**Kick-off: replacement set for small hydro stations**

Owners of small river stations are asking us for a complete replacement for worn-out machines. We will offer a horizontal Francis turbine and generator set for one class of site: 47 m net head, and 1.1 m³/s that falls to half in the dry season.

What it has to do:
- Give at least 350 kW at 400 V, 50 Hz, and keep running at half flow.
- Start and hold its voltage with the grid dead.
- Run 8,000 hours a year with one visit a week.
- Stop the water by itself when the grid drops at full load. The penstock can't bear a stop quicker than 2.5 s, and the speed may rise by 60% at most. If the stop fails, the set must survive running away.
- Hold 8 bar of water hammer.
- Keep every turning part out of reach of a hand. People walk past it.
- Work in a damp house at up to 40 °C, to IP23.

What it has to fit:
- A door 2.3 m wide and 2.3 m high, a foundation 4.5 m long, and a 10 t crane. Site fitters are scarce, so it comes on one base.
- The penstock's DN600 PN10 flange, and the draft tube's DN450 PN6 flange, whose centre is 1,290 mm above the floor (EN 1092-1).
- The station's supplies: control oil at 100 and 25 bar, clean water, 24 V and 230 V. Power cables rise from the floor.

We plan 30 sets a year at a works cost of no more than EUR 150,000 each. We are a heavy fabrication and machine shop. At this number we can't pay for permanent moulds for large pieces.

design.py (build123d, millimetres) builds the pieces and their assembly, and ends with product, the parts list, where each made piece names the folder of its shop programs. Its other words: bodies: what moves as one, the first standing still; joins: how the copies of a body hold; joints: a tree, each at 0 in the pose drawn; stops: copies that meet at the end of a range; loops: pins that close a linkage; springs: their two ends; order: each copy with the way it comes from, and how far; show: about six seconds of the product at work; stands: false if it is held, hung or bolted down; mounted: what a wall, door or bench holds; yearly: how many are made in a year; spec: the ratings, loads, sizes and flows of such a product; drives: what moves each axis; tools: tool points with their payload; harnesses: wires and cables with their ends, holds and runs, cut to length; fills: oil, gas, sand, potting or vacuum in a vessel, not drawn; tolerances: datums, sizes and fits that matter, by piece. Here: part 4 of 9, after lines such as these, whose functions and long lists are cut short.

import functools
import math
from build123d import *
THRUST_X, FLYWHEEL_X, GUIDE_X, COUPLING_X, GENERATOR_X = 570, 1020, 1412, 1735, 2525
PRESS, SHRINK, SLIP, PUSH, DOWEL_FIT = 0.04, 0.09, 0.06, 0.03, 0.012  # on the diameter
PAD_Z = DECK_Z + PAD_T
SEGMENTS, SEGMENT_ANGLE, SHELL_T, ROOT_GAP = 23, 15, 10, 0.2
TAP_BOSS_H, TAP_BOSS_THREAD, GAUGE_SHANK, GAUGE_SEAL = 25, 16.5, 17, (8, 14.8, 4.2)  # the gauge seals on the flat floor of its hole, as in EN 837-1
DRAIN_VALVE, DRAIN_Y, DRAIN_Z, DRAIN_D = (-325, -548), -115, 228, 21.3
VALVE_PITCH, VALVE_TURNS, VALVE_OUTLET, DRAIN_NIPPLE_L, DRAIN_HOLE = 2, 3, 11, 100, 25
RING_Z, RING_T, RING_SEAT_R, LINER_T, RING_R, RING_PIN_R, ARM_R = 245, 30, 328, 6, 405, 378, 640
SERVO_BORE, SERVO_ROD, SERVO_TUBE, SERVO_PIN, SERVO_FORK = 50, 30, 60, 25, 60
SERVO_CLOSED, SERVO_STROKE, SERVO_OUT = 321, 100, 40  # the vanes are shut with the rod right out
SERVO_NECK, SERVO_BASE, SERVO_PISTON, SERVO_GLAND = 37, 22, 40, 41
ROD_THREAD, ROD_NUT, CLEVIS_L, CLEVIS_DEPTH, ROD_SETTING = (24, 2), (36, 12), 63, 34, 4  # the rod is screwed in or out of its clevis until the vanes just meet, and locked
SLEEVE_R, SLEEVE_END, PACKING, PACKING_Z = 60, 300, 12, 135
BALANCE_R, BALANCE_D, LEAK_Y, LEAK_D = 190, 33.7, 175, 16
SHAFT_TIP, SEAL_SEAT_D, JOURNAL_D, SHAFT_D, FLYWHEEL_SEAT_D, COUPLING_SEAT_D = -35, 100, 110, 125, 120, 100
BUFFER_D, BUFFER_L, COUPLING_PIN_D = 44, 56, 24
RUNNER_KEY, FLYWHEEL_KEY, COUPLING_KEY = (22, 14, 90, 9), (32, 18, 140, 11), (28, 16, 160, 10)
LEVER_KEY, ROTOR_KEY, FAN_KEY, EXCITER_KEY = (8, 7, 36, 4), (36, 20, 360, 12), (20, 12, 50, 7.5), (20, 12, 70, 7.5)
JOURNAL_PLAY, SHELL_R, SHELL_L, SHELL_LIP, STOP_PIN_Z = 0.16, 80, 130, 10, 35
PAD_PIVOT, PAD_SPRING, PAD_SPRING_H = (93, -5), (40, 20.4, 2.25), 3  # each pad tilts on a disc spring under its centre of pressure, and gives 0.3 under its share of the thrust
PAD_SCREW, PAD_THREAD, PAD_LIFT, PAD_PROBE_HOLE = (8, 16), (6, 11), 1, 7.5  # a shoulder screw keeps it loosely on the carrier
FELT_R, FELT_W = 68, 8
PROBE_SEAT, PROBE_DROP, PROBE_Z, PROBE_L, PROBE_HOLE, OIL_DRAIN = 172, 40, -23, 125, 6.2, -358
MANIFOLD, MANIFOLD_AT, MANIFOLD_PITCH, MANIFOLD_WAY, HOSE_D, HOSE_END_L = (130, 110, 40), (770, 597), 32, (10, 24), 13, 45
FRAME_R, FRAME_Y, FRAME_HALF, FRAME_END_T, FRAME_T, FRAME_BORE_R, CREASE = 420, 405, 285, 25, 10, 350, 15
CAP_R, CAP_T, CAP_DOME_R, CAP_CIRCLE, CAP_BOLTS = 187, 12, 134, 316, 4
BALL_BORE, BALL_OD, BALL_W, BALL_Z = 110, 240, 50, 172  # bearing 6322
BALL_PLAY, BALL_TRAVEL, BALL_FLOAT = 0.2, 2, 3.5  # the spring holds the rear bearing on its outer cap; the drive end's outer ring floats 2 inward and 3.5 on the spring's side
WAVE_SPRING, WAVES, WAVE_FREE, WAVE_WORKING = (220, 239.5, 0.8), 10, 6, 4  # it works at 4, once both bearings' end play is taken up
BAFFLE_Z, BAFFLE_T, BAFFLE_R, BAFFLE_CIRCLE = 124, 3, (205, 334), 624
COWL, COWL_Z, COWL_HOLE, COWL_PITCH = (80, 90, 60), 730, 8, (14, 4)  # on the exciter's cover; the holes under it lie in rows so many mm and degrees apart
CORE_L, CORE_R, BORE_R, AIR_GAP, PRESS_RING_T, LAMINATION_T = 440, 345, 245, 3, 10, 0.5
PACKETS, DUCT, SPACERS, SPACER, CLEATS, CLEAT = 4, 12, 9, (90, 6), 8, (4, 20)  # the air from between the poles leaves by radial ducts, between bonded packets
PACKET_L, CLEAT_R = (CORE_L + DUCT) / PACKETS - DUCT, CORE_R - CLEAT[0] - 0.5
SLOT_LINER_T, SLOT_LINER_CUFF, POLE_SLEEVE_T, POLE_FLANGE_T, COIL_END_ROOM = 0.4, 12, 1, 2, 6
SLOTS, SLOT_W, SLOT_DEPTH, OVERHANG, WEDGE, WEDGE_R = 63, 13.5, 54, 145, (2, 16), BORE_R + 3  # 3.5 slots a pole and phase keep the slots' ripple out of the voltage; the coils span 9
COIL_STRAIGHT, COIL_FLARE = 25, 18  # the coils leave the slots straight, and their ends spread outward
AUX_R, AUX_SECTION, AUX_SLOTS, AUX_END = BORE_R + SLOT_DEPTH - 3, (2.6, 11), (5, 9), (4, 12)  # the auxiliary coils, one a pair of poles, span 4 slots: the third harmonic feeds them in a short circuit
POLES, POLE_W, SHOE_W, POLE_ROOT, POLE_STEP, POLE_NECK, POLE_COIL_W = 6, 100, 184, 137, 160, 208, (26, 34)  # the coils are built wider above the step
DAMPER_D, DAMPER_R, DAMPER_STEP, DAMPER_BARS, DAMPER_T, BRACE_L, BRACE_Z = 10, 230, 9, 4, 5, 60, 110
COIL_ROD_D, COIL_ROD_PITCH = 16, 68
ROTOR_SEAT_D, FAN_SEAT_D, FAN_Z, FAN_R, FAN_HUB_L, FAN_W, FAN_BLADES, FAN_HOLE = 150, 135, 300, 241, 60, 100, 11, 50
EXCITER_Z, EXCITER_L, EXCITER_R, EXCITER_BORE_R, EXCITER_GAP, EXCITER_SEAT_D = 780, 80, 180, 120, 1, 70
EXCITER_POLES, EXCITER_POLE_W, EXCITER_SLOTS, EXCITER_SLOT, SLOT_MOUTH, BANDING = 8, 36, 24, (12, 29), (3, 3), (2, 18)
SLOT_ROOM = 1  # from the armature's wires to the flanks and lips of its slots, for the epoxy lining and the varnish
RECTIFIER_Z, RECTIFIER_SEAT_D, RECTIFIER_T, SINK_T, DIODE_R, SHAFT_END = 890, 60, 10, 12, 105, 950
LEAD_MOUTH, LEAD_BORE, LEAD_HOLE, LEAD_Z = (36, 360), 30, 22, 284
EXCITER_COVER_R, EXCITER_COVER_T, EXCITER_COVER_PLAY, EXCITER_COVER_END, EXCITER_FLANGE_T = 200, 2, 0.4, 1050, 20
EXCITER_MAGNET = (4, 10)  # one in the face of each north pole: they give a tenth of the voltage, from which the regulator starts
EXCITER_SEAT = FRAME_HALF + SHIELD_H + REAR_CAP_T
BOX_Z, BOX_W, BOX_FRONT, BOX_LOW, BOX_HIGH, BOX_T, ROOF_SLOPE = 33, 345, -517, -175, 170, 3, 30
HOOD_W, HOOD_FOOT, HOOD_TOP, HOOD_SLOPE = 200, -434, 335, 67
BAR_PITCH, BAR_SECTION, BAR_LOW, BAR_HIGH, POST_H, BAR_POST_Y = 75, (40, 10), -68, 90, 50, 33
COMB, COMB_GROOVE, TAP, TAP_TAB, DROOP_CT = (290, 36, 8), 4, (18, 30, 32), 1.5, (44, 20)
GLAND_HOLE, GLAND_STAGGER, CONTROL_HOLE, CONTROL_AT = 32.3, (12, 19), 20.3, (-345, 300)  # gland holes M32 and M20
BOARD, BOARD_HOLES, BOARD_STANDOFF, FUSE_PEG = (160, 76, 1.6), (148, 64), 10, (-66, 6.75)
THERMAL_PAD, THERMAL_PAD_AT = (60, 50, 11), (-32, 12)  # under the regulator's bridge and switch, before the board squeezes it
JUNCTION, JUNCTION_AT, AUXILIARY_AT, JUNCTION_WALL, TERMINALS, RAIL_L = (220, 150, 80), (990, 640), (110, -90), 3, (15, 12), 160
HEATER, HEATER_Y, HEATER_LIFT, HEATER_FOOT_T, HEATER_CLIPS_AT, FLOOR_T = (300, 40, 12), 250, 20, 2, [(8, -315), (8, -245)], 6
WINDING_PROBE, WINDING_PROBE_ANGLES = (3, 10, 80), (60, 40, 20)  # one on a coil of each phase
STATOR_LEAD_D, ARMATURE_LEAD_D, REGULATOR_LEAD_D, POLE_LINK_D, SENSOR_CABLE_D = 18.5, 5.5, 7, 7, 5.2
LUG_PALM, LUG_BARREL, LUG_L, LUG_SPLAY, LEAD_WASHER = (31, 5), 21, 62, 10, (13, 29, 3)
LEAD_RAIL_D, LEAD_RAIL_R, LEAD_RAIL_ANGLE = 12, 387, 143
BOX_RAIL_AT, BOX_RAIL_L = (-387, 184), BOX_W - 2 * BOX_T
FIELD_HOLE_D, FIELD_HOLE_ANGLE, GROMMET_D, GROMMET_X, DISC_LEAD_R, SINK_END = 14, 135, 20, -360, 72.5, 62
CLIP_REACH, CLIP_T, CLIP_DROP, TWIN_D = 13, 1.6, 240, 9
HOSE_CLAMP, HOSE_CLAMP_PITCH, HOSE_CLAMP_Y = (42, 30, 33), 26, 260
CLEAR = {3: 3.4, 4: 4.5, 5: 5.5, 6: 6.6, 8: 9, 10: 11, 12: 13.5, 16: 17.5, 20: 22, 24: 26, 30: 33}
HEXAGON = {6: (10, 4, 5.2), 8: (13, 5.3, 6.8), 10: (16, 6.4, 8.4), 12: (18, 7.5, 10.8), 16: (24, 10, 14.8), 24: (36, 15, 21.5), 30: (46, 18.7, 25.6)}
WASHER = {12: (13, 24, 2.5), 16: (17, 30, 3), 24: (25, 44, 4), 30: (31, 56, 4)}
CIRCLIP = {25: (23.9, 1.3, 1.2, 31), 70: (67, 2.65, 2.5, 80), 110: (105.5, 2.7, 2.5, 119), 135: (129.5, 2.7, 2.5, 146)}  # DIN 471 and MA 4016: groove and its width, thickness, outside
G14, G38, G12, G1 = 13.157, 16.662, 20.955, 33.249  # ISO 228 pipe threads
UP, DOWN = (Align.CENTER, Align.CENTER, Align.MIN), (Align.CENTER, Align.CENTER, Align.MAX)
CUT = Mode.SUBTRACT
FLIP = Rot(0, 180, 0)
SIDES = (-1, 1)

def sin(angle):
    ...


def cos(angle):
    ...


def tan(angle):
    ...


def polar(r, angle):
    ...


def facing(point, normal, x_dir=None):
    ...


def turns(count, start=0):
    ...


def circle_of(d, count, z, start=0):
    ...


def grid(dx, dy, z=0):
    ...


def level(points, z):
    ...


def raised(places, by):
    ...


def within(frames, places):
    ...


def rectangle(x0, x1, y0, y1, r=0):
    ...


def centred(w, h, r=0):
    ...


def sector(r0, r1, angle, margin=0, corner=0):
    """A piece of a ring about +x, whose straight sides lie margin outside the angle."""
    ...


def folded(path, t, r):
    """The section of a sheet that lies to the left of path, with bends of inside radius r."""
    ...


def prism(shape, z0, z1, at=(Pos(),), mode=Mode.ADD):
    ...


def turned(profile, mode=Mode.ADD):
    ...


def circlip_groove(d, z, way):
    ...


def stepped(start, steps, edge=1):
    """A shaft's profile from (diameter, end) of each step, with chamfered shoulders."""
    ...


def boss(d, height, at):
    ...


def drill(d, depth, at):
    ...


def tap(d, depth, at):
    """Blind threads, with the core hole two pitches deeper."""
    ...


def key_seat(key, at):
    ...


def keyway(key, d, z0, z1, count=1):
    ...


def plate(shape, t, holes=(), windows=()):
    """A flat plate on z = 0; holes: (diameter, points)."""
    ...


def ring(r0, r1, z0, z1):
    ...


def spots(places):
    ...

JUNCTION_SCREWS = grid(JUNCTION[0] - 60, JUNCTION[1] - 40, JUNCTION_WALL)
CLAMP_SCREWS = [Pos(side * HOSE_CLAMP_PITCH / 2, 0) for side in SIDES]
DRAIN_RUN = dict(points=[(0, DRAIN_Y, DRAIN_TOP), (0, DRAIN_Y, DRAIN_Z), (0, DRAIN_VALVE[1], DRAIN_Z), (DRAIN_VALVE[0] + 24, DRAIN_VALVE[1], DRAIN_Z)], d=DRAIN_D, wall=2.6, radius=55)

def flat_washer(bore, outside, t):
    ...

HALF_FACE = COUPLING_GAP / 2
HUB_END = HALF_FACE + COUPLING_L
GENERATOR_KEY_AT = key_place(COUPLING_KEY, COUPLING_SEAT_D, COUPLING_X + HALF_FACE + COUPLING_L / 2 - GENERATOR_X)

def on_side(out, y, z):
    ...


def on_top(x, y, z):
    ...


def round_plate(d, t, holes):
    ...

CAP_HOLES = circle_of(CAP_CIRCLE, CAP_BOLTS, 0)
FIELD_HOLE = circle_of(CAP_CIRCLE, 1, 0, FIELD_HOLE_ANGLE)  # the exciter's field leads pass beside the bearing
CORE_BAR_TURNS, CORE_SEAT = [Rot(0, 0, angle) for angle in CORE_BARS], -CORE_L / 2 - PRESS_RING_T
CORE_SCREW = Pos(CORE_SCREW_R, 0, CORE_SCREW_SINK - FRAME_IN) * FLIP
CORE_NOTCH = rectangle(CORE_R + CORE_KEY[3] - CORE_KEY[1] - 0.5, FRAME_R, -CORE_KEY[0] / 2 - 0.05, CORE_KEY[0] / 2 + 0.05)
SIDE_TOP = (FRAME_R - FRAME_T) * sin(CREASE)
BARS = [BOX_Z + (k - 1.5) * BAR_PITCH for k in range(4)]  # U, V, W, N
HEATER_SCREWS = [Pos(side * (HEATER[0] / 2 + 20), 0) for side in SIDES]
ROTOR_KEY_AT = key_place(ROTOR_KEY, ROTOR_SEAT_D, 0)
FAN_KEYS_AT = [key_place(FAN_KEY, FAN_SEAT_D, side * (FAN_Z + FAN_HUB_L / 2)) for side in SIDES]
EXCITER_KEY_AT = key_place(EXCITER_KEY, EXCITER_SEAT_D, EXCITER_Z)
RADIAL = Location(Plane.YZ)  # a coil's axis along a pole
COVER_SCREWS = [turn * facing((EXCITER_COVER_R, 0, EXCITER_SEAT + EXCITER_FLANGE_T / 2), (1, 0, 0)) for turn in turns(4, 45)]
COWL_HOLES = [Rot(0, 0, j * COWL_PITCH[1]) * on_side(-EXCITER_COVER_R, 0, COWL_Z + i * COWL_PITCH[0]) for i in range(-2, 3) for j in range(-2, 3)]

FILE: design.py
DAMPERS = within(turns(POLES), [Rot(0, 0, (k - (DAMPER_BARS - 1) / 2) * DAMPER_STEP) * Pos(DAMPER_R, 0) for k in range(DAMPER_BARS)])
COIL_RODS = within(turns(POLES), [Pos(POLE_NECK + COIL_ROD_D / 2, side * COIL_ROD_PITCH / 2) for side in SIDES])
COIL_BACK_R = BORE_R + SLOT_DEPTH
COIL_BACK = facing((COIL_BACK_R, 0, -CORE_L / 2 - COIL_STRAIGHT), (OVERHANG - COIL_STRAIGHT, 0, COIL_FLARE), (0, 1, 0))  # on the coil ends at the drive end; y points to the core
DISC_Z = RECTIFIER_Z + 12
ARMATURE_HEAD = (EXCITER_BORE_R - EXCITER_GAP - SLOT_MOUTH[1] + 0.5, EXCITER_L / 2 + 6)  # radius and start of the coil ends
DISC_SCREWS = circle_of(104, 4, DISC_Z + RECTIFIER_T, 45)
SINK_SCREWS = [Rot(0, 0, angle) * Pos(DIODE_R, 0) for angle in (-25, 25)]
DIODE_SEATS = [Rot(0, 0, angle) * Pos(DIODE_R, 0) for angle in (-45, 0, 45)]
SINK_ENDS = [Rot(0, 0, side * SINK_END) * Pos(DIODE_R, 0) for side in SIDES]
DISC_LEADS = within(within(turns(2), DIODE_SEATS), [Pos(DISC_LEAD_R - DIODE_R, 0)])


def make_stator_core():  # one packet
    with BuildPart() as core:
        with BuildSketch():
            Circle(CORE_R + PRESS / 2)
            Circle(BORE_R, mode=CUT)
            with PolarLocations(BORE_R + SLOT_DEPTH / 2 - 1, SLOTS):
                Rectangle(SLOT_DEPTH + 2, SLOT_W, mode=CUT)
            with PolarLocations(WEDGE_R, SLOTS):
                Rectangle(*WEDGE, mode=CUT)
            with PolarLocations(CLEAT_R + CLEAT[0], CLEATS, 180 / CLEATS):
                Rectangle(2 * CLEAT[0], CLEAT[1] + 0.4, mode=CUT)
        extrude(amount=PACKET_L)
        prism(CORE_NOTCH, 0, PACKET_L, CORE_BAR_TURNS, CUT)
    return core.part


def make_duct_spacer():
    return plate(centred(*SPACER), DUCT)


def make_core_cleat():
    return plate(centred(*CLEAT), CORE_L)

def make_slot_liner():
    mouth, floor, half = WEDGE_R + WEDGE[0] / 2, BORE_R + SLOT_DEPTH, CORE_L / 2 + SLOT_LINER_CUFF
    with BuildPart() as liner:
        prism(folded([(mouth, -SLOT_W / 2), (floor, -SLOT_W / 2), (floor, SLOT_W / 2), (mouth, SLOT_W / 2)], SLOT_LINER_T, 0.6), -half, half)
    return liner.part


def make_slot_wedge():
    return plate(centred(*WEDGE), CORE_L)


def make_press_ring():
    with BuildPart() as part:
        add(round_plate(2 * CORE_R, PRESS_RING_T, [(2 * COIL_BACK_R + 12, [(0, 0)]), (10, spots(within(CORE_BAR_TURNS, [CORE_SCREW])))]))
        prism(CORE_NOTCH, 0, PRESS_RING_T, CORE_BAR_TURNS, CUT)
    return part.part


def slot_winding(count, r0, r1, width, half, head):
    """Conductors in their slots, joined by a ring of coil ends at each side."""
    with BuildPart() as winding:
        with BuildSketch():
            with PolarLocations((r0 + r1) / 2, count):
                Rectangle(r1 - r0, width)
        extrude(amount=half + 1, both=True)
        for side in SIDES:
            turned([(r, side * (half + z), corner) for r, z, corner in head])
    return winding.part


def make_stator_winding():
    r0, length = WEDGE_R + WEDGE[0] / 2, OVERHANG - COIL_STRAIGHT
    head = [(r0 + 1, 0, 0), (COIL_BACK_R, 0, 0), (COIL_BACK_R + COIL_FLARE, length, 22), (r0 + 5, length, 22)]
    return slot_winding(SLOTS, r0, AUX_R, SLOT_W - 2 * SLOT_LINER_T, CORE_L / 2 + COIL_STRAIGHT, head)


def make_auxiliary_winding():  # sleeved coils on the floors of the slots, with their ends and links
    (height, width), half = AUX_SECTION, CORE_L / 2 + SLOT_LINER_CUFF
    with BuildPart() as winding:
        for start in AUX_SLOTS:
            prism(rectangle(AUX_R, AUX_R + height, -width / 2, width / 2), -half - 1, half + 1, turns(POLES // 2, start * 360 / SLOTS))
        for end in SIDES:
            turned(rectangle(AUX_R + 0.3, AUX_R + AUX_END[0], *sorted((end * half, end * (half + AUX_END[1])))))
    return winding.part


def make_generator_shaft():
    start, bearing = COUPLING_X - GENERATOR_X, FRAME_HALF + BALL_Z
    fan, fan_end, seat, neck = FAN_SEAT_D + SHRINK, FAN_Z + FAN_HUB_L, BALL_BORE + 0.02, 105
    steps = [(COUPLING_SEAT_D + PRESS, start + HUB_END), (neck, -bearing - BALL_W - 11), (seat, -bearing), (130, -fan_end - 12), (fan, -FAN_Z), (170, -CORE_L / 2), (ROTOR_SEAT_D + SHRINK, CORE_L / 2 + 30),
             (146, FAN_Z), (fan, fan_end + 12), (130, bearing), (seat, bearing + BALL_W + 11), (neck, EXCITER_SEAT + 40), (85, EXCITER_Z - EXCITER_L / 2),
             (EXCITER_SEAT_D + PRESS, EXCITER_Z + EXCITER_L / 2 + 9), (66, RECTIFIER_Z), (RECTIFIER_SEAT_D + PRESS, SHAFT_END)]
    with BuildPart() as shaft:
        turned(stepped(start + HALF_FACE + 1, steps))
        for key, place in ((COUPLING_KEY, GENERATOR_KEY_AT), (ROTOR_KEY, ROTOR_KEY_AT), (EXCITER_KEY, EXCITER_KEY_AT), *((FAN_KEY, place) for place in FAN_KEYS_AT)):
            key_seat(key, place)
        for side in SIDES:
            circlip_groove(BALL_BORE, side * (bearing + BALL_W), side)
            circlip_groove(FAN_SEAT_D, side * fan_end, side)
        circlip_groove(EXCITER_SEAT_D, EXCITER_Z + EXCITER_L / 2, 1)
        drill(LEAD_BORE, SHAFT_END - LEAD_Z + LEAD_HOLE, [Pos(0, 0, SHAFT_END)])  # the field leads pass under the bearing
        drill(*LEAD_MOUTH, [Pos(0, 0, SHAFT_END)])
        drill(LEAD_HOLE, 80, [on_top(0, 80, LEAD_Z)])
    return shaft.part


def pole_star(r, neck, bore):
    with BuildSketch(mode=Mode.PRIVATE) as star:
        RegularPolygon(POLE_ROOT, POLES, major_radius=False, rotation=180 / POLES)
        with PolarLocations(POLE_NECK, POLES):
            Rectangle(POLE_NECK / 2, neck, align=(Align.MAX, Align.CENTER))
            Rectangle(r - POLE_NECK + 1, SHOE_W, align=(Align.MIN, Align.CENTER))
        Circle(r, mode=Mode.INTERSECT)
        Circle(bore / 2, mode=CUT)
        for d, places in ((DAMPER_D + 0.1, DAMPERS), (COIL_ROD_D + 0.3, COIL_RODS)):
            with Locations(*places):
                Circle(d / 2, mode=CUT)
    return star.sketch


def make_rotor_core():
    with BuildPart() as core:
        extrude(pole_star(BORE_R - AIR_GAP, POLE_W, ROTOR_SEAT_D), CORE_L / 2, both=True)
        keyway(ROTOR_KEY, ROTOR_SEAT_D, -CORE_L, CORE_L)
    return core.part


def make_damper_plate():  # with the bars, a cage that damps swings against the grid and clamps the stack
    return plate(pole_star(BORE_R - AIR_GAP - 1, POLE_W - 14, 210), DAMPER_T)


def make_damper_bar():
    return round_plate(DAMPER_D, CORE_L + 2 * DAMPER_T + 4, [])


def make_coil_rod():  # it stands out over the coil's ends, which would be flung outward at runaway speed
    with BuildPart() as rod:
        Cylinder(COIL_ROD_D / 2, CORE_L + 2 * (COIL_END_ROOM + POLE_COIL_W[1]))
    return rod.part


def make_coil_brace():  # an extrusion that locks under the pole tips and holds the coils' sides in
    flank = POLE_W / 2 + POLE_COIL_W[1]
    half = spots(within([Rot(0, 0, -180 / POLES)], [Pos(POLE_STEP, flank), Pos(POLE_NECK, flank), Pos(POLE_NECK, SHOE_W / 2)]))
    with BuildPart() as brace:
        with BuildSketch():
            section = Polygon(*half, *((x, -y) for x, y in half[::-1]), align=None)
            offset(section, -5, mode=CUT)
        extrude(amount=BRACE_L / 2, both=True)
    return brace.part


def make_rotor_collar():
    return ring(ROTOR_SEAT_D / 2, 100, 0, 28)


def round_pole(width, length, inner, outer, r0, r1):
    """A collar that lies from inner to outer off the sides of a pole."""
    with BuildPart() as collar:
        for off, mode in ((outer, Mode.ADD), (inner, CUT)):
            prism(centred(width + 2 * off, length + 2 * (off + COIL_END_ROOM), off + COIL_END_ROOM), r0, r1, mode=mode)
    return collar.part


def make_pole_sleeve():
    return round_pole(POLE_W, CORE_L, 0, POLE_SLEEVE_T, POLE_ROOT + POLE_FLANGE_T, POLE_NECK - POLE_FLANGE_T)


def pole_flange(width):  # in halves, which go under the pole's tips from both ends
    with BuildPart() as flange:
        add(round_pole(POLE_W, CORE_L, 0.2, width, 0, POLE_FLANGE_T))
        split(bisect_by=Plane.XZ, keep=Keep.BOTTOM)
    return flange.part


def make_pole_flange():
    return pole_flange(POLE_COIL_W[0])


def make_pole_tip_flange():
    return pole_flange(POLE_COIL_W[1])


def make_pole_coil():
    with BuildPart() as coil:
        for width, r0, r1 in zip(POLE_COIL_W, (POLE_ROOT + POLE_FLANGE_T, POLE_STEP), (POLE_STEP, POLE_NECK - POLE_FLANGE_T)):
            add(round_pole(POLE_W, CORE_L, POLE_SLEEVE_T, width, r0, r1))
    return coil.part


def make_fan():
    with BuildPart() as fan:
        turned([(FAN_SEAT_D / 2, 0), (FAN_R, 0), (FAN_R, 10), (92, 10, 8), (90, FAN_HUB_L, 3), (FAN_SEAT_D / 2, FAN_HUB_L)])
        prism([(150, 8), (FAN_R - 1, 8), (FAN_R - 1, FAN_W, 5), (BAFFLE_R[0], FAN_W, 15)], -4, 4, [turn * Rot(90, 0, 0) for turn in turns(FAN_BLADES)])
        drill(FAN_HOLE, 10, circle_of(390, FAN_BLADES, 10, 180 / FAN_BLADES))  # air for the poles
        keyway(FAN_KEY, FAN_SEAT_D, 0, FAN_HUB_L)
    return fan.part


def make_exciter_frame():
    z0, z1, rim, seat = EXCITER_SEAT, EXCITER_SEAT + EXCITER_FLANGE_T, EXCITER_COVER_R - EXCITER_COVER_T - EXCITER_COVER_PLAY / 2, EXCITER_Z - EXCITER_L / 2
    end = EXCITER_Z + EXCITER_L / 2 + 8
    with BuildPart() as frame:
        turned([(CAP_DOME_R + SLIP / 2, z0), (rim, z0), (rim, z1), (rim - 6, z1 + 6), (rim - 6, end), (EXCITER_R + 2, end), (EXCITER_R, end - 4), (EXCITER_R, seat), (EXCITER_R - 4, seat), (EXCITER_R - 4, z1), (CAP_DOME_R + SLIP / 2, z1)])
        prism(centred(130, 120, 25), 100, EXCITER_COVER_R, [turn * Pos(0, 0, (z1 + seat) / 2) * RADIAL for turn in turns(4)], CUT)
        drill(CLEAR[12], EXCITER_FLANGE_T, raised(CAP_HOLES, z1))
        drill(FIELD_HOLE_D, EXCITER_FLANGE_T, raised(FIELD_HOLE, z1))
        tap(6, 15, COVER_SCREWS)
    return frame.part


def make_exciter_field_core():
    with BuildPart() as core:
        with BuildSketch():
            Circle(EXCITER_R + SHRINK / 2)
            Circle(EXCITER_R - 18, mode=CUT)
            with PolarLocations(EXCITER_BORE_R + 8, EXCITER_POLES):
                Rectangle(40, EXCITER_POLE_W, align=(Align.MIN, Align.CENTER))
                Rectangle(16, EXCITER_POLE_W + 28, align=(Align.MAX, Align.CENTER))
            Circle(EXCITER_BORE_R, mode=CUT)
            with PolarLocations(EXCITER_BORE_R, EXCITER_POLES // 2):
                Rectangle(2 * EXCITER_MAGNET[0], EXCITER_MAGNET[1] + 0.2, mode=CUT)
        extrude(amount=EXCITER_L / 2, both=True)
    return core.part


def make_exciter_magnet():
    return plate(centred(*EXCITER_MAGNET), EXCITER_L)


def make_exciter_coil():
    return round_pole(EXCITER_POLE_W, EXCITER_L, 0, 14, EXCITER_BORE_R + 8, EXCITER_R - 24)


def make_armature_core():
    (width, depth), r = EXCITER_SLOT, EXCITER_BORE_R - EXCITER_GAP
    with BuildPart() as core:
        with BuildSketch():
            Circle(r)
            Circle(EXCITER_SEAT_D / 2, mode=CUT)
            with PolarLocations(r - depth, EXCITER_SLOTS):  # half closed: the wires are fed in one by one, and the lips hold them
                Rectangle(depth - SLOT_MOUTH[1], width, align=(Align.MIN, Align.CENTER), mode=CUT)
                Rectangle(depth + 1, SLOT_MOUTH[0], align=(Align.MIN, Align.CENTER), mode=CUT)
        extrude(amount=EXCITER_L / 2, both=True)
        keyway(EXCITER_KEY, EXCITER_SEAT_D, -EXCITER_L, EXCITER_L)
    return core.part


def make_armature_winding():
    r0, r1 = EXCITER_BORE_R - EXCITER_GAP - EXCITER_SLOT[1], ARMATURE_HEAD[0]
    return slot_winding(EXCITER_SLOTS, r0, r1 - 0.5 - SLOT_ROOM, EXCITER_SLOT[0] - 2 * SLOT_ROOM, ARMATURE_HEAD[1], [(r0 - 3, 0, 0), (r1, 0, 0), (r1, 28, 10), (r0 - 3, 28, 10)])


def make_armature_band():  # resin-glass tape, wound tight over the coil ends
    r, z = ARMATURE_HEAD
    return ring(r, r + BANDING[0], z, z + BANDING[1])


def make_rectifier_hub():
    with BuildPart() as hub:
        turned([(RECTIFIER_SEAT_D / 2, RECTIFIER_Z), (64, RECTIFIER_Z), (64, DISC_Z), (40, DISC_Z), (40, SHAFT_END - 10), (RECTIFIER_SEAT_D / 2, SHAFT_END - 10)])
        drill(8, DISC_Z - RECTIFIER_Z, raised(DISC_SCREWS, -RECTIFIER_T))
    return hub.part


def make_rectifier_disc():
    holes = [(80.2, [(0, 0)]), (CLEAR[8], spots(DISC_SCREWS + within(turns(2), SINK_SCREWS))), (ARMATURE_LEAD_D, spots(DISC_LEADS))]
    return round_plate(2 * DIODE_R + 60, RECTIFIER_T, holes)


def make_diode_sink():
    return plate(sector(DIODE_R - 24, DIODE_R + 24, 136, corner=6), SINK_T, [(8, spots(SINK_SCREWS + DIODE_SEATS)), (6, spots(SINK_ENDS))])


def make_exciter_cover():
    with BuildPart() as cover:
        turned(rectangle(EXCITER_COVER_R - EXCITER_COVER_T, EXCITER_COVER_R, EXCITER_SEAT, EXCITER_COVER_END))
        prism(rectangle(-ROOT_GAP / 2, ROOT_GAP / 2, -2 * EXCITER_COVER_R, 0), EXCITER_SEAT, EXCITER_COVER_END, mode=CUT)  # the welded seam
        drill(CLEAR[6], 2 * EXCITER_COVER_T, COVER_SCREWS)
        drill(COWL_HOLE, 2 * EXCITER_COVER_T, COWL_HOLES)
    return cover.part


def make_exciter_cowl():  # open below, over the side vents of the cover
    (length, height, reach), t = COWL, EXCITER_COVER_T
    front, root = -EXCITER_COVER_R - reach, -math.sqrt(EXCITER_COVER_R**2 - (height / 2 - t) ** 2)
    with BuildPart() as cowl:
        prism(folded([(root, height / 2), (front, height / 2), (front, -height / 2)], t, t), COWL_Z - length / 2 + t, COWL_Z + length / 2 - t)
    return cowl.part


def make_cowl_cheek():
    (_, height, reach), t = COWL, EXCITER_COVER_T
    front = -EXCITER_COVER_R - reach
    with BuildPart() as cheek:
        prism([(0, height / 2), (front, height / 2, 2 * t), (front, -height / 2), (0, -height / 2)], 0, t)
        Cylinder(EXCITER_COVER_R, 4 * t, mode=CUT)
    return cheek.part


def make_exciter_cover_end():
    with BuildPart() as end:
        with BuildSketch():
            Circle(EXCITER_COVER_R - EXCITER_COVER_T)
            with PolarLocations(125, 24):  # vents
                SlotOverall(80, 8, mode=CUT)
        extrude(amount=EXCITER_COVER_T)
    return end.part


# Terminal box, with the voltage regulator under a hood on its roof


def roof_at(x):
    return x, BOX_HIGH + (x - BOX_FRONT) * tan(ROOF_SLOPE)


def to_frame(point, angle):
    """Where a line from point, at this angle, meets the round top of the frame."""
    along = -(point[0] * cos(angle) + point[1] * sin(angle))
    along -= math.sqrt(FRAME_R**2 - math.hypot(*point) ** 2 + along**2)
    return point[0] + along * cos(angle), point[1] + along * sin(angle)


ROOF_UNDER = to_frame((BOX_FRONT, BOX_HIGH - BOX_T / cos(ROOF_SLOPE)), ROOF_SLOPE)
ROOF_END = roof_at(ROOF_UNDER[0] - BOX_T * sin(ROOF_SLOPE))
BOX_PATH = [ROOF_END, (BOX_FRONT, BOX_HIGH), (BOX_FRONT, BOX_LOW), (-FRAME_Y, BOX_LOW)]
HOOD_TOE = roof_at(HOOD_FOOT)
HOOD_BROW = (HOOD_FOOT + (HOOD_TOP - HOOD_TOE[1]) / tan(HOOD_SLOPE), HOOD_TOP)
HOOD_SKIRT = tuple(Vector(HOOD_TOE) + Vector(polar(BOX_T / tan(HOOD_SLOPE - ROOF_SLOPE), HOOD_SLOPE)))[:2]
HOOD_PATH = [(to_frame((HOOD_FOOT, HOOD_TOP - BOX_T), 0)[0], HOOD_TOP), HOOD_BROW, HOOD_SKIRT]
BOX_FACE = on_side(BOX_FRONT, (BOX_LOW + BOX_HIGH) / 2, BOX_Z)
BOX_FLOOR = facing(((BOX_FRONT - FRAME_Y) / 2 + 2, BOX_LOW, BOX_Z), (0, -1, 0), (0, 0, 1))
HOOD_FACE = facing(((HOOD_TOE[0] + HOOD_BROW[0]) / 2, (HOOD_TOE[1] + HOOD_BROW[1]) / 2, BOX_Z), (*polar(1, HOOD_SLOPE + 90), 0), (0, 0, 1))
BOX_LID, GLAND_PLATE, HOOD_LID = (BOX_W, BOX_HIGH - BOX_LOW - 4), (BOX_W - 10, 98), (HOOD_W - 4, 114)
BOX_SCREWS = grid(BOX_LID[0] - 26, BOX_LID[1] - 36)
GLAND_SCREWS = grid(GLAND_PLATE[0] - 16, GLAND_PLATE[1] - 30)
HOOD_SCREWS = grid(HOOD_LID[0] - 16, HOOD_LID[1] - 24)
GLAND_HOLES = [Pos(z - BOX_Z + side * GLAND_STAGGER[0], side * GLAND_STAGGER[1]) for z in BARS for side in SIDES]  # two 185 mm2 cables a phase, the neutral and the earth
ROOF_HOLE = facing((*roof_at(GROMMET_X), BOX_Z), (*polar(1, ROOF_SLOPE + 90), 0))
LEAD_BOLT_Y = BAR_HIGH - 20


def make_terminal_box():
    with BuildPart() as box:
        prism(folded(BOX_PATH, BOX_T, BOX_T), BOX_Z - BOX_W / 2 + BOX_T, BOX_Z + BOX_W / 2 - BOX_T)
        prism(centred(BOX_LID[0] - 46, BOX_LID[1] - 40, 10), -BOX_T, 0, [BOX_FACE], CUT)
        prism(centred(GLAND_PLATE[0] - 36, GLAND_PLATE[1] - 16, 8), -BOX_T, 0, [BOX_FLOOR], CUT)
        drill(6, BOX_T, within([BOX_FACE], BOX_SCREWS) + within([BOX_FLOOR], GLAND_SCREWS))
        drill(GROMMET_D, BOX_T, [ROOF_HOLE])  # the regulator's wires
    return box.part


def make_box_cheek():
    with BuildPart() as cheek:
        prism([roof_at(ROOF_END[0] + 20), (*BOX_PATH[1], 2 * BOX_T), (*BOX_PATH[2], 2 * BOX_T), BOX_PATH[3], (-FRAME_Y, SIDE_TOP)], 0, BOX_T)
        prism(sector(FRAME_R / 2, FRAME_R, 90 - CREASE + 1), 0, BOX_T, [Rot(0, 0, 135 - CREASE / 2 + 0.5)], CUT)
    return cheek.part


def make_box_rail():  # it braces the stator's leads against the forces of a short circuit
    return round_plate(LEAD_RAIL_D, BOX_RAIL_L, [])


def make_box_lid():
    return plate(centred(*BOX_LID, 6), BOX_T, [(CLEAR[6], spots(BOX_SCREWS))])


def make_gland_plate():  # aluminium, so that no steel closes round one phase; gland holes M32
    return plate(centred(*GLAND_PLATE, 5), BOX_T, [(CLEAR[6], spots(GLAND_SCREWS)), (GLAND_HOLE, spots(GLAND_HOLES))])


def make_regulator_hood():
    with BuildPart() as hood:
        prism(folded(HOOD_PATH, BOX_T, BOX_T), BOX_Z - HOOD_W / 2 + BOX_T, BOX_Z + HOOD_W / 2 - BOX_T)
        prism(centred(BOARD[0] + 4, BOARD[1] + 6, 3), -BOX_T, 0, [HOOD_FACE], CUT)
        drill(5, BOX_T, within([HOOD_FACE], HOOD_SCREWS))
    return hood.part


def make_hood_cheek():
    with BuildPart() as cheek:
        prism([(HOOD_PATH[0][0] + 20, HOOD_TOP), (*HOOD_BROW, 2 * BOX_T), HOOD_TOE, roof_at(ROOF_END[0] + 30)], 0, BOX_T)
        Cylinder(FRAME_R, 4 * BOX_T, mode=CUT)
    return cheek.part


def make_entry_cheek():  # the plant's cable for the field switch and the set point comes in here
    with BuildPart() as cheek:
        add(make_hood_cheek())
        drill(CONTROL_HOLE, BOX_T, level([CONTROL_AT], BOX_T))
    return cheek.part


def make_regulator_lid():
    return plate(centred(*HOOD_LID, 4), 2, [(CLEAR[5], spots(HOOD_SCREWS)), (CLEAR[4], spots(grid(*BOARD_HOLES)))])


def make_regulator_board():
    return plate(centred(*BOARD[:2]), BOARD[2], [(4.3, spots(grid(*BOARD_HOLES))), (2.7, [FUSE_PEG])])


def make_thermal_pad():  # leads the board's heat into the lid, and insulates
    return plate(centred(*THERMAL_PAD[:2]), THERMAL_PAD[2])


def make_terminal_bar():  # bar end 40 for the plant's cables below, one bolt for the stator's leads above
    w, t = BAR_SECTION
    return plate(rectangle(-w / 2, w / 2, BAR_LOW, BAR_HIGH), t, [(CLEAR[12], [(0, BAR_LOW + 20), (0, BAR_LOW + 60), (0, LEAD_BOLT_Y)]), (CLEAR[10], [(0, BAR_POST_Y)])])


def make_bar_comb():  # the bars lie in its grooves, and can't turn on their posts
    with BuildPart() as comb:
        add(plate(centred(*COMB[:2], 4), COMB[2], [(CLEAR[10], [(z - BOX_Z, 0) for z in BARS])]))
        prism(centred(BAR_SECTION[0] + 0.2, COMB[1]), COMB[2] - COMB_GROOVE, COMB[2], [Pos(z - BOX_Z, 0) for z in BARS], CUT)
    return comb.part


def make_terminal_rail():  # DIN rail 35 x 7.5
    with BuildPart() as rail:
        prism(folded([(-17.5, 6.5), (-13.5, 6.5), (-13.5, 0), (13.5, 0), (13.5, 6.5), (17.5, 6.5)], 1, 0.8), -RAIL_L / 2, RAIL_L / 2, [RADIAL])
        drill(5.3, 1, RAIL_SCREWS)
    return rail.part


RAIL_SCREWS = [Pos(side * (RAIL_L / 2 - 12), 0, 1) for side in SIDES]
RAIL_SEAT = Pos(0, 12, JUNCTION_WALL + 8)
RAIL_BOSSES = within([RAIL_SEAT], raised(RAIL_SCREWS, -1))
JUNCTION_GLANDS = [facing((x, -JUNCTION[1] / 2, JUNCTION[2] / 2), (0, -1, 0)) for x in range(-66, 67, 33)]
PLANT_ENTRIES = [facing((side * JUNCTION[0] / 2, 30, JUNCTION[2] / 2), (side, 0, 0)) for side in SIDES]  # M25, for the plant's cables


# Bought parts


def hexagon(across, z0, z1):
    with BuildSketch(mode=Mode.PRIVATE) as sketch:
        RegularPolygon(across / 2, 6, major_radius=False)
    corner, edge = across / 2 / cos(30) + 0.01, min(0.062 * across, (z1 - z0) / 4)
    with BuildPart(mode=Mode.PRIVATE) as part:
        prism(sketch.sketch, z0, z1)
        turned([(0, z0), (across / 2 - 0.1, z0), (corner, z0 + edge), (corner, z1 - edge), (across / 2 - 0.1, z1), (0, z1)], Mode.INTERSECT)
    add(part.part)


def shank(d, length):
    turned([(0, 0), (d / 2, 0), (d / 2, 0.6 - length), (d / 2 - 0.6, -length), (0, -length)])


def key_socket(across, z, depth):
    with BuildSketch(mode=Mode.PRIVATE) as sketch:
        RegularPolygon(across / 2, 6, major_radius=False)
    prism(sketch.sketch, z - depth, z, mode=CUT)


def make_hex_bolt(d, length):
    with BuildPart() as bolt:
        hexagon(HEXAGON[d][0], 0, HEXAGON[d][1])
        shank(d, length)
    return bolt.part


def make_cap_screw(d, length):
    with BuildPart() as screw:
        turned([(0, 0), ({6: 5, 8: 6.5, 10: 8}.get(d, 0.75 * d), 0), ({6: 5, 8: 6.5, 10: 8}.get(d, 0.75 * d), d, d / 10), (0, d)])
        shank(d, length)
        key_socket({6: 5, 8: 6, 10: 8, 12: 10, 16: 14, 30: 22}[d], d, 0.55 * d)
    return screw.part


def make_sunk_screw(d, length):
    with BuildPart() as screw:
        turned([(0, 0), (1.12 * d, 0), (d / 2, -0.62 * d), (0, -0.62 * d)])
        shank(d, length)
        key_socket(0.625 * d, 0, 0.44 * d)
    return screw.part


def make_pan_screw(d, length):
    r, height = {4: (4, 3.1), 5: (4.75, 3.7), 6: (6, 4.6)}[d]
    with BuildPart() as screw:
        turned([(0, 0), (r, 0), (r, 0.45 * height), (0.6 * r, height), (0, height)])
        shank(d, length)
        prism(centred(d, d / 5), 0.45 * height, height, turns(4)[:2], CUT)
    return screw.part


def make_nut(d, across=None, height=None):
    with BuildPart() as nut:
        hexagon(across or HEXAGON[d][0], 0, height or HEXAGON[d][2])
        Hole(d / 2)
    return nut.part


def make_washer(d):
    return flat_washer(*WASHER[d])


def make_lead_washer():
    return flat_washer(*LEAD_WASHER)


def make_stud(d, length):
    with BuildPart() as stud:
        turned(stepped(-length, [(d, 0)], 0.6))
    return stud.part


def make_dowel(d, length):
    with BuildPart() as pin:
        turned(stepped(0, [(d, length)], d / 10))
    return pin.part


def make_pull_dowel(d, length):
    with BuildPart() as pin:
        add(make_dowel(d + DOWEL_FIT, length))
        tap(d // 2, d, [Pos(0, 0, length)])
    return pin.part


def make_set_screw(d, length):
    with BuildPart() as screw:
        shank(d, length)
        key_socket(d / 2, 0, 0.58 * d)
    return screw.part


def make_shoulder_screw():
    (d, length), (end, reach) = PAD_SCREW, PAD_THREAD
    with BuildPart() as screw:
        turned(stepped(-length - reach, [(end, -length), (d, 0), (13, 5.5)], 0.25))
        key_socket(4, 5.5, 3.3)
    return screw.part


def make_key(key):
    with BuildPart() as part:
        with BuildSketch():
            SlotOverall(key[2], key[0])
        extrude(amount=key[1])
    return part.part


def make_o_ring(bore, cord):
    with BuildPart() as part:
        Torus((bore + cord) / 2, cord / 2)
    return part.part


def make_bush(bore, outside, length, flange=0):
    with BuildPart() as bush:
        top = (outside - bore) / 2 if flange else length
        turned(rectangle(bore / 2, outside / 2, top - length, top))
        if flange:
            turned(rectangle(bore / 2, flange / 2, 0, top))
    return bush.part


def make_packing_ring():
    return ring(SLEEVE_R, SLEEVE_R + PACKING, 0, PACKING)


def make_felt_ring():
    return ring((JOURNAL_D - JOURNAL_PLAY) / 2, FELT_R, -FELT_W / 2, FELT_W / 2)


def make_coupling_buffer():
    return ring(0.97 * COUPLING_PIN_D / 2, BUFFER_D / 2, 0, BUFFER_L)


def make_standoff(d, length):
    return ring(d / 2, 3.55, 0, length)


def make_circlip(d):
    groove, _, t, outside = CIRCLIP[d]
    with BuildPart() as clip:
        turned(rectangle(groove / 2, outside / 2, 0, t))
        prism(rectangle(0, outside, -2, 2), 0, t, mode=CUT)
    return clip.part


def make_disc_spring():
    outside, bore, t = PAD_SPRING
    with BuildPart() as spring:
        turned([(bore / 2, PAD_SPRING_H - t), (outside / 2, 0), (outside / 2, t), (bore / 2, PAD_SPRING_H)])
    return spring.part


def make_wave_spring():  # it keeps the balls of the floating bearing from skidding
    *diameters, t = WAVE_SPRING
    rise = BALL_FLOAT + 0.2 - t
    rims = [Edge.make_spline([(*polar(d / 2, a), rise * (1 - cos(WAVES * a)) / 2) for a in range(0, 360, 6)], periodic=True) for d in diameters]
    with BuildPart() as spring:
        add(Solid.extrude(Face.make_surface_from_curves(*rims), (0, 0, t)))
    return spring.part


def make_lock_nut(d, outside, width, slot):
    with BuildPart() as nut:
        turned([(d / 2, 0), (outside / 2 - 3.5, 0), (outside / 2, 3.5), (outside / 2, width), (d / 2, width)])
        prism(centred(slot - 1, slot), 0, width, circle_of(outside, 3, 0, 60), CUT)
    return nut.part


def make_eye_bolt(d, length, collar, outer, inner, height):  # DIN 580
    wire, neck = (outer - inner) / 2, collar / 3
    with BuildPart() as bolt:
        shank(d, length)
        turned([(0, 0), (collar / 2, 0), (collar / 2, 0.45 * neck), (0.28 * wire, neck), (0, neck)])
        with Locations(Location((0, 0, height - outer / 2 + 1.5), (90, 0, 0))):
            Torus((outer - wire) / 2, wire / 2)
    return bolt.part


def make_screw_plug(d=G12, length=14, collar=26, height=4, socket=10):  # DIN 908
    with BuildPart() as plug:
        shank(d, length)
        Cylinder(collar / 2, height, align=UP)
        key_socket(socket, height, 7.5)
    return plug.part


def make_breather():
    with BuildPart() as breather:
        shank(G12, 11)
        hexagon(24, 0, 8)
        turned([(0, 8), (9, 8), (9, 14), (15, 14), (15, 26, 4), (0, 26)])
        drill(10, 25, [Pos(0, 0, 14)])
        drill(4, 18, [on_side(9, 0, 11)])
    return breather.part


def make_grease_nipple():  # DIN 71412 A
    with BuildPart() as nipple:
        shank(G14, 6.5)
        hexagon(14, 0, 3.5)
        turned([(0, 3.5), (3.5, 3.5), (2.4, 6.5), (3.25, 8.5), (2, 10.5), (0, 10.5)])
    return nipple.part


def make_hose_end(d):
    with BuildPart() as end:
        shank(d, 11)
        hexagon(19 if d == G14 else 22, 0, 9)
        turned([(0, 9), (6, 9), (6, 14), (9, 15), (9, HOSE_END_L), (0, HOSE_END_L)])
        Hole(2.5)
    return end.part


def fork_end(x, way):
    eye = [Location((x, 0, 0), (90, 0, 0))]
    boss(2 * SERVO_PIN, SERVO_FORK, raised(eye, -SERVO_FORK / 2))
    prism(rectangle(*sorted((0, way * SERVO_NECK)), -20, 20), -SERVO_FORK / 2, SERVO_FORK / 2, eye)
    drill(SERVO_PIN + 0.2, SERVO_FORK, raised(eye, SERVO_FORK / 2))
    prism(centred(2 * SERVO_PIN + 3, 2 * SERVO_PIN + 3), -RING_T / 2 - 0.5, RING_T / 2 + 0.5, eye, CUT)


SERVO_FRONT = SERVO_NECK + SERVO_BASE + SERVO_PISTON + SERVO_STROKE + SERVO_GLAND
CLEVIS_MOUTH = Pos(SERVO_CLOSED - CLEVIS_L, 0) * RADIAL
ROD_TIP, ROD_THREAD_L = CLEVIS_MOUTH * Pos(0, 0, CLEVIS_DEPTH - ROD_SETTING), CLEVIS_DEPTH + ROD_NUT[1]
SERVO_PORTS = (SERVO_NECK + SERVO_BASE + 4, SERVO_FRONT - SERVO_GLAND)
SERVO_SOCKET = facing((SERVO_NECK + SERVO_BASE / 2 + 1, SERVO_TUBE / 2 + 12, 0), (0, 1, 0))  # M12, of the position transducer in the rod


def make_servomotor_barrel():
    ports = [Pos(x, 0, SERVO_TUBE / 2 + 10) for x in SERVO_PORTS]
    with BuildPart() as barrel:
        boss(SERVO_TUBE, SERVO_FRONT - SERVO_NECK, raised([RADIAL], SERVO_NECK))
        chamfer(barrel.edges().filter_by(GeomType.CIRCLE), 2)
        boss(G38 + 8, -20, ports)
        boss(12, -15, [SERVO_SOCKET])
        drill(G38, 12, ports)
        drill(SERVO_BORE, SERVO_PISTON + SERVO_STROKE, raised([RADIAL], SERVO_FRONT - SERVO_GLAND))
        drill(SERVO_ROD + 0.1, SERVO_GLAND, raised([RADIAL], SERVO_FRONT))
        fork_end(0, 1)
    return barrel.part


def make_servomotor_rod():
    tail = SERVO_NECK + SERVO_BASE
    with BuildPart() as rod:
        boss(SERVO_BORE - 0.1, SERVO_PISTON, raised([RADIAL], tail))
        boss(SERVO_ROD, ROD_TIP.position.X - ROD_THREAD_L - tail, raised([RADIAL], tail))
        boss(ROD_THREAD[0], -ROD_THREAD_L, [ROD_TIP])
    return rod.part


def make_servo_clevis():
    with BuildPart() as clevis:
        boss(38, CLEVIS_L - SERVO_NECK, [CLEVIS_MOUTH])
        fork_end(SERVO_CLOSED, -1)
        drill(ROD_THREAD[0], CLEVIS_DEPTH, [CLEVIS_MOUTH * FLIP])
    return clevis.part


BALL_MEAN, BALL_RIM = (BALL_BORE + BALL_OD) / 4, (BALL_OD - BALL_BORE) / 10

def make_ball_bearing_outer_ring():
    with BuildPart() as part:
        Cylinder(BALL_OD / 2, BALL_W, align=UP)
        chamfer(part.edges().filter_by(GeomType.CIRCLE), 3)
        Cylinder(BALL_MEAN - BALL_RIM + 0.05, 3 * BALL_W, mode=CUT)
        with Locations((0, 0, 0), (0, 0, BALL_W)):
            Cylinder(BALL_MEAN + BALL_RIM, 0.06 * BALL_W, mode=CUT)
        with Locations((0, 0, BALL_W / 2)):
            Cylinder(BALL_MEAN + BALL_RIM, 0.7 * BALL_W, mode=CUT)
    return part.part


def make_ball_bearing_inner_ring():
    with BuildPart() as part:
        Cylinder(BALL_MEAN - BALL_RIM, BALL_W, align=UP)
        with Locations((0, 0, BALL_W / 2)):
            Cylinder(BALL_MEAN + BALL_RIM - 0.05, 0.66 * BALL_W)
        Cylinder(BALL_BORE / 2, 3 * BALL_W, mode=CUT)
        chamfer(part.edges().filter_by(GeomType.CIRCLE).group_by(SortBy.RADIUS)[0], 3)
    return part.part


def make_oil_level_gauge():
    bolts = [Pos(0, side * 38) for side in SIDES]
    with BuildPart() as gauge:
        prism(centred(35, 108, 8), 0, 17)
        prism(centred(17.5, 50), 15, 17, mode=CUT)
        boss(10, -21, bolts)
        prism([polar(8.7, 60 * k) for k in range(6)], 17, 22, bolts)
    return gauge.part


def make_temperature_probe():
    with BuildPart() as probe:
        turned([(0, -PROBE_L), (3, -PROBE_L), (3, -12), (G14 / 2, -12), (G14 / 2, 0), (3.7, 0), (3.7, 45), (0, 45)])
        hexagon(17, 0, 6.8)
    return probe.part


def make_speed_pickup():
    with BuildPart() as sensor:
        turned([(0, 0), (9, 0), (9, -46), (8.3, -46), (8.3, -56), (6, -56), (6, -65), (4.8, -65), (4.8, -59), (0, -59)])
    return sensor.part


def make_pressure_gauge():
    dial = facing((0, -19, 63), (0, -1, 0))
    with BuildPart() as gauge:
        shank(G12, GAUGE_SHANK)
        boss(6, -GAUGE_SHANK - 3, [Pos()])
        prism(centred(22, 22), 0, 20)
        boss(99, -30.5, [dial])
        drill(94, 4, [dial])
        prism(rectangle(34, 42, -0.6, 0.6), -4.5, -4, [dial * Rot(0, 0, 27 * k - 135) for k in range(11)], CUT)
        prism([(-12, -2.5), (36, 0), (-12, 2.5)], -4, -3, [dial * Rot(0, 0, 135)])
    return gauge.part


def make_tube_fitting():
    with BuildPart() as fitting:
        shank(G38, 12)
        hexagon(22, 0, 8)
        boss(20, 4, [Pos(0, 0, 8)])
        hexagon(27, 12, 26)
        drill(LEAK_D, 16, [Pos(0, 0, 26)])
        Hole(5)
    return fitting.part


VALVE_PORT, VALVE_TOP, VALVE_SEAT = DRAIN_Z - PAD_Z, 92, 14


def make_drain_valve_body():
    inlet = facing((38, 0, VALVE_PORT), (1, 0, 0))
    with BuildPart() as body:
        turned([(0, 0), (22, 0), (22, 38), (33, 38), (33, 47), (14, VALVE_TOP - 4), (14, VALVE_TOP), (0, VALVE_TOP)])
        boss(29, -30, [inlet])
        drill(DRAIN_D, 14, [inlet])
        drill(15, 38, [inlet])
        turned([(0, 0), (7, 0), (7, VALVE_SEAT), (14, VALVE_SEAT), (14, 36), (9, 36), (9, VALVE_TOP), (0, VALVE_TOP)], CUT)
        drill(DRAIN_D, VALVE_OUTLET, [FLIP])
    return body.part


def make_drain_valve_spindle():
    with BuildPart() as spindle:
        turned([(0, VALVE_SEAT), (11, VALVE_SEAT), (11, 36 - VALVE_PITCH * VALVE_TURNS), (9, 36 - VALVE_PITCH * VALVE_TURNS), (9, 190), (14, 194), (14, 216, 4), (0, 216)])
        with Locations(Pos(0, 0, 206) * Rot(0, 0, -10) * Rot(0, 37, 0) * Pos(0, 0, -10)):
            Cylinder(7, 96)
    return spindle.part


def make_drain_nipple():  # through pad and deck, for the plant's drain line
    return ring(DRAIN_D / 2 - DRAIN_RUN["wall"], DRAIN_D / 2, -DRAIN_NIPPLE_L, 0)


def make_busbar_insulator():
    with BuildPart() as post:
        Cylinder(20, POST_H, align=UP)
        prism([polar(25, 45 * k) for k in range(8)], 0.3 * POST_H, 0.7 * POST_H)
        drill(10, 17.5, [Pos(0, 0, POST_H), FLIP])
    return post.part


def make_blanking_plug(d):
    r = d / 2
    with BuildPart() as plug:
        turned([(0, 2), (r + 3, 2), (r + 3, 0), (r, 0), (r, -BOX_T), (r + 0.5, -BOX_T), (r - 0.7, -BOX_T - 5), (r - 2, -BOX_T - 5), (r - 2, 0), (0, 0)])
    return plug.part


def make_voltage_tap():
    width, length, height = TAP
    with BuildPart() as part:
        add(plate(rectangle(-10, 14, -10, 10, 2), TAP_TAB, [(10.5, [(0, 0)])]))
        prism(rectangle(13, 13 + width, -length / 2, length / 2, 2), 0, height)
    return part.part


def make_droop_transformer():
    with BuildPart() as part:
        turned([(LUG_BARREL / 2, 0), (DROOP_CT[0] / 2, 0, 3), (DROOP_CT[0] / 2, DROOP_CT[1], 3), (LUG_BARREL / 2, DROOP_CT[1])])
    return part.part


def make_diode():
    with BuildPart() as diode:
        shank(8, 11)
        hexagon(17, 0, 5)
        boss(14, 8, [Pos(0, 0, 5)])
        prism(centred(8, 2), 13, 27)
    return diode.part


def make_varistor():
    half = DIODE_R * cos(SINK_END)
    with BuildPart() as varistor:
        add(plate(centred(2 * half + 14, 14, 3), 1, [(CLEAR[6], [(side * half, 0) for side in SIDES])]))
        prism(centred(38, 38, 4), -4, 5)
    return varistor.part


def make_cable_lug():
    width, t = LUG_PALM
    with BuildPart() as lug:
        add(plate([(-width / 2, -16, 12), (width / 2, -16, 12), (width / 2, 20), (LUG_BARREL / 2 - 2, 32), (2 - LUG_BARREL / 2, 32), (-width / 2, 20)], t, [(13, [(0, 0)])]))
        boss(LUG_BARREL, 24 - LUG_L, [LUG_MOUTH])
    return lug.part


LUG_MOUTH = facing((0, LUG_L, LUG_BARREL / 2 + 0.5), (0, 1, 0))
CLAMP_EYE = facing((0, 0, HOSE_CLAMP[2] / 2), (0, 1, 0))
CLIP_BORES = {"Cable clip": SENSOR_CABLE_D, "Twin clip": TWIN_D}


def make_grommet():
    with BuildPart() as grommet:
        turned(rectangle(GROMMET_D / 2 - 3, GROMMET_D / 2 + 3, -BOX_T - 3, 3, 1.5))
        turned(rectangle(GROMMET_D / 2, GROMMET_D, -BOX_T, 0), CUT)
    return grommet.part


def clip_eye(d):
    return facing((CLIP_REACH, 0, d / 2 + 2), (0, 1, 0))


def make_cable_clip(d):
    with BuildPart() as clip:
        add(plate([(-7, -6, 4), (CLIP_REACH, -6), (CLIP_REACH, 6), (-7, 6, 4)], CLIP_T, [(6.4, [(0, 0)])]))
        boss(d + 3.8, 12, raised([clip_eye(d)], -6))
        drill(d, 12, raised([clip_eye(d)], 6))
    return clip.part


def make_hose_clamp():
    length, width, height = HOSE_CLAMP
    with BuildPart() as clamp:
        add(plate(centred(length, width, 3), height, [(CLEAR[6], spots(CLAMP_SCREWS))]))
        drill(11, 10, raised(CLAMP_SCREWS, height))
        drill(HOSE_D, width, raised([CLAMP_EYE], width / 2))
    return clamp.part


JUNCTION_LID_SCREWS = grid(JUNCTION[0] - 18, JUNCTION[1] - 18, JUNCTION[2])


def make_enclosure(d, holes):
    (w, h, depth), wall = JUNCTION, JUNCTION_WALL
    with BuildPart() as box:
        prism(centred(w, h, 8), 0, depth)
        prism(centred(w - 2 * wall, h - 2 * wall, 5), wall, depth, mode=CUT)
        boss(15, wall - depth, JUNCTION_LID_SCREWS)
        boss(14, -8, RAIL_BOSSES)
        drill(5, 14, JUNCTION_LID_SCREWS)
        drill(5, 10, RAIL_BOSSES)
        drill(CLEAR[6], wall, JUNCTION_SCREWS)
        drill(25, wall, PLANT_ENTRIES)
        drill(d, wall, holes)
    return box.part


def make_junction_lid():
    return plate(centred(*JUNCTION[:2], 8), JUNCTION_WALL, [(CLEAR[5], spots(JUNCTION_LID_SCREWS))])


def make_heater():
    length, width, t = HEATER
    end, under = length / 2, HEATER_LIFT - HEATER_FOOT_T
    with BuildPart() as heater:
        prism(folded([(-end - 32, 0), (-end - 4, 0), (-end - 4, under), (end + 4, under), (end + 4, 0), (end + 32, 0)], HEATER_FOOT_T, 2), -width / 2, width / 2, [Rot(90, 0, 0)])
        prism(centred(length, width, 3), HEATER_LIFT, HEATER_LIFT + t)
        prism(centred(50, width, 3), HEATER_LIFT + t, HEATER_LIFT + t + 24)
        drill(CLEAR[6], HEATER_FOOT_T, raised(HEATER_SCREWS, HEATER_FOOT_T))
    return heater.part


def make_winding_probe():
    t, width, length = WINDING_PROBE
    return plate(centred(width, length, 1), t)


def make_cable_gland():
    with BuildPart() as gland:
        shank(16, 6)
        hexagon(20, 0, 5)
        turned([(0, 5), (9, 5), (9, 21, 4), (0, 21)])
        hexagon(20, 6, 14)
        Hole(2.6)
    return gland.part


def make_rail_end_stop(width):
    with BuildPart() as stop:
        prism(centred(width, 47.7), 0, 37)
        prism(centred(width, 32), 0, 5.5, mode=CUT)
        prism(centred(width, 35.2), 4.3, 5.5, mode=CUT)
    return stop.part


def make_rail_terminal(width):
    with BuildPart() as terminal:
        add(make_rail_end_stop(width))
        prism(centred(width, 33.4), 37, 47.5)
        prism(centred(3.1, 16), 19, 27, [Pos(0, side * 47.7 / 2) for side in SIDES], CUT)
    return terminal.part


# Parts list: what each piece is, and where its copies stand

MAKERS, PLACES, PIECES = {}, {}, {}
